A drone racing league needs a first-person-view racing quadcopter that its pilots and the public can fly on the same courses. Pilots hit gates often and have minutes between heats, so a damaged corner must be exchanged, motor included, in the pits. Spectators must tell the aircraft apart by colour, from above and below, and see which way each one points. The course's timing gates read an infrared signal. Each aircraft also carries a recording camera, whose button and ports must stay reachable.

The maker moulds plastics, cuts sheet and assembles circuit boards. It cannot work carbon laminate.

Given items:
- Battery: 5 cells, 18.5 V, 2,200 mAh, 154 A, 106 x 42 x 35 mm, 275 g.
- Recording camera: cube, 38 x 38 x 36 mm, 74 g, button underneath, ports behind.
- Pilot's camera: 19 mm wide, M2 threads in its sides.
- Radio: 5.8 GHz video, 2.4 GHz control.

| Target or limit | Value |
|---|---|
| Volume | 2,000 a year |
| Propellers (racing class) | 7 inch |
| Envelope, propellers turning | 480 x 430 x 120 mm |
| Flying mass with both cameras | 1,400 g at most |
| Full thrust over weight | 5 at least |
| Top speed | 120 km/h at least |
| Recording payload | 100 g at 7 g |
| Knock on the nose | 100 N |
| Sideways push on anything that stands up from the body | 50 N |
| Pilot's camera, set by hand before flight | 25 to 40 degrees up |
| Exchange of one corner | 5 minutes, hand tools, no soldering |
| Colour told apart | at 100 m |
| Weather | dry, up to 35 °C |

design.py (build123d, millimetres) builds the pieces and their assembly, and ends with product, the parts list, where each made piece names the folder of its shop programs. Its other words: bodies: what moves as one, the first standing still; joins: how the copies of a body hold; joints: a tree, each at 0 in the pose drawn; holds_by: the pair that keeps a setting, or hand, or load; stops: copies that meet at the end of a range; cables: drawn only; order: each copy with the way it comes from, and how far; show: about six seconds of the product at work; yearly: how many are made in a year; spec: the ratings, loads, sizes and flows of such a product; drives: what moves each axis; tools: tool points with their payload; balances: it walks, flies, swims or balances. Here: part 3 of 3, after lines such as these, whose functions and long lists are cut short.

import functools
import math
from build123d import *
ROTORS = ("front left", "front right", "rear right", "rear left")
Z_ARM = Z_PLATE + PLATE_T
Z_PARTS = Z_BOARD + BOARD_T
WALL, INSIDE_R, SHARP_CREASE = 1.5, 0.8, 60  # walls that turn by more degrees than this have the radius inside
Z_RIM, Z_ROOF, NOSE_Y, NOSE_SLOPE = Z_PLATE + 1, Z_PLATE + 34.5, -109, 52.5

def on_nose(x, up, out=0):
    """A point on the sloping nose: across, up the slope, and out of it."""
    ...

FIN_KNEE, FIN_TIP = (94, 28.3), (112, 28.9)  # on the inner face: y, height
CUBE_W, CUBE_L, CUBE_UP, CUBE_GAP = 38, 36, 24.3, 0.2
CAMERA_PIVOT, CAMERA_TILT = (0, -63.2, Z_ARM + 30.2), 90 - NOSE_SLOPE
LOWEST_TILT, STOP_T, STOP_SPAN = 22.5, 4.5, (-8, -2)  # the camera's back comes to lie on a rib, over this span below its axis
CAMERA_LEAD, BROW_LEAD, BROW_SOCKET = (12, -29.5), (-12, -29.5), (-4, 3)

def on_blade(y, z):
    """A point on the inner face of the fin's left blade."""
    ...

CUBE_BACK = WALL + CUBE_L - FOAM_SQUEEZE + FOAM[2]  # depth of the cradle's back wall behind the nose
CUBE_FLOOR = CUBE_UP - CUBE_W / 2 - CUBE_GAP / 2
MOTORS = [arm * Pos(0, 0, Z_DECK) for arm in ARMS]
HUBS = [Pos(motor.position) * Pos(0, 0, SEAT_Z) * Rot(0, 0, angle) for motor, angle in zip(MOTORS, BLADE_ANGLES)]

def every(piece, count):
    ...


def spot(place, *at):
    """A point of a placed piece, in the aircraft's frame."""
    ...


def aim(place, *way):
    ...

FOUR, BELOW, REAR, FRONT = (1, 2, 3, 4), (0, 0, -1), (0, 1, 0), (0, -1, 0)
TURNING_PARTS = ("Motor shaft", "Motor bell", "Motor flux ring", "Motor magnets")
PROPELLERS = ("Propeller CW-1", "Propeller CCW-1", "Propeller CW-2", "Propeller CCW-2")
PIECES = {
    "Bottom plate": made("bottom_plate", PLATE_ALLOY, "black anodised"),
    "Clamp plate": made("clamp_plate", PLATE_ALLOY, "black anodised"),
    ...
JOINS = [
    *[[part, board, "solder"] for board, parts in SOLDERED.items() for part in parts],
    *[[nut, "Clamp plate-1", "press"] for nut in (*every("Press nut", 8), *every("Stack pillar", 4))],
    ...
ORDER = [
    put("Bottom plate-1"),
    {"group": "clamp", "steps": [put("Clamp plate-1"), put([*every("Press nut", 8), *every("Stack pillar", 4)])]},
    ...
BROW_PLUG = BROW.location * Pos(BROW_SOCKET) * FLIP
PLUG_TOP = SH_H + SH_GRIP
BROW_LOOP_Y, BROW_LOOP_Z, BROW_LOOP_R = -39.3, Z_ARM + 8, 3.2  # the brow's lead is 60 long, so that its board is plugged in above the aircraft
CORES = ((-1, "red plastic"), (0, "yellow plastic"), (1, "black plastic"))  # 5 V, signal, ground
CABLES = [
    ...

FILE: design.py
    *[{"d": 0.8, "finish": finish, "through": [
        ["frame", spot(BROW_PLUG, x, 0, PLUG_TOP), aim(BROW_PLUG, 0, 0, 1)],
        ["frame", [BROW_SOCKET[0] + x, BROW_LOOP_Y - BROW_LOOP_R, Z_ARM + 14], [0, 0, -1]],
        ["frame", [BROW_SOCKET[0] - 1 + x, BROW_LOOP_Y - BROW_LOOP_R, BROW_LOOP_Z], [-0.2, 0, -1]],
        ["frame", [BROW_SOCKET[0] - 2.5 + x, BROW_LOOP_Y, BROW_LOOP_Z - BROW_LOOP_R], [-0.3, 1, 0]],
        ["frame", [BROW_SOCKET[0] - 4 + x, BROW_LOOP_Y + BROW_LOOP_R, BROW_LOOP_Z], [-0.3, 0, 1]],
        ["frame", [BROW_LEAD[0] + 1 + x, BROW_LOOP_Y + BROW_LOOP_R, Z_PARTS + PLUG_TOP + 1], [-0.2, 0, 1]],
        ["frame", [BROW_LEAD[0] + x, BROW_LEAD[1] - 3.3, Z_PARTS + PLUG_TOP + 4.3], [0, 1, 0]],
        ["frame", [BROW_LEAD[0] + x, BROW_LEAD[1], Z_PARTS + PLUG_TOP], [0, 0, -1]]]}
      for x, finish in CORES],
]

SPINS = dict(zip(ROTORS, (-1, 1, -1, 1)))  # diagonal rotors turn the same way

product = {
    "name": "DRL racing quadcopter",
    "yearly": 2000,
    "pieces": PIECES,
    "bodies": {
        "frame": ["Bottom plate-1"],
        **{f"{name} rotor": [*[f"{part}-{n}" for part in TURNING_PARTS], PROPELLERS[n - 1], f"Propeller nut-{n}"] for n, name in zip(FOUR, ROTORS)},
        "camera": ["Pilot camera-1", *every("Pivot screw", 2), *every("Pivot washer", 2)],
    },
    "joins": JOINS,
    "joints": [
        *[{"name": name, "type": "hinge", "on": "frame", "moves": f"{name} rotor", "at": list(hub.position), "axis": [0, 0, 1]} for name, hub in zip(ROTORS, HUBS)],
        # From 22.5 to 45 degrees upward. It is set with the canopy off.
        {"name": "camera tilt", "type": "hinge", "on": "frame", "moves": "camera", "at": list(CAMERA_PIVOT), "axis": [-1, 0, 0], "range": [LOWEST_TILT - CAMERA_TILT, 7.5], "holds_by": ["Camera bracket-1", "Pilot camera-1"]},
    ],
    "stops": [{"joint": "camera tilt", "at": LOWEST_TILT - CAMERA_TILT, "between": ["Pilot camera-1", "Camera bracket-1"]}],
    # 0.0076 N m an ampere: 29 A at full thrust, 40 A at the most; 20,000 rpm under load.
    "drives": [{"joint": name, "by": [f"Motor stator-{n}", f"Motor magnets-{n}"], "rated": 0.22, "peak": 0.3, "speed": 120000} for n, name in zip(FOUR, ROTORS)],
    "tools": [{"on": "Nose cradle-1", "at": list(on_nose(0, CUBE_UP, -WALL - CUBE_L / 2)), "payload_kg": 0.1}],
    "balances": True,  # it flies
    "cables": CABLES,
    "order": ORDER,
    "show": [
        {"move": {"camera tilt": -7.5}, "seconds": 0.5},
        {"light": True, "seconds": 0.6},
        {"move": {name: 360 * way for name, way in SPINS.items()}, "seconds": 1.6},
        {"move": {name: 3240 * way for name, way in SPINS.items()}, "seconds": 3.4, "steady": True},
    ],
    "spec": {
        "grams": 1181 + 74,  # an estimate of the flying mass, and the recording camera in the nose
        "volts": 18.5,
        "loads": [
            *[{"on": f"Motor base-{n}", "newtons": 18.1, "way": [0, 0, 1], "at": list(motor.position)} for n, motor in zip(FOUR, MOTORS)],  # full thrust
            {"on": "Nose cradle-1", "newtons": 7, "way": [0, 0, -1], "at": list(on_nose(0, CUBE_FLOOR, -CUBE_BACK))},  # the payload at 7 g
            {"on": "Canopy-1", "newtons": 100, "way": [0, 1, 0], "at": list(on_nose(0, CUBE_UP))},  # a knock on the nose
            {"on": "Fin-1", "newtons": 50, "way": [-1, 0, 0], "at": spot(Pos(0, 0, Z_ROOF), *on_blade(FIN_KNEE[0], FIN_KNEE[1] - 2))},  # a finger against the fin
        ],
    },
}
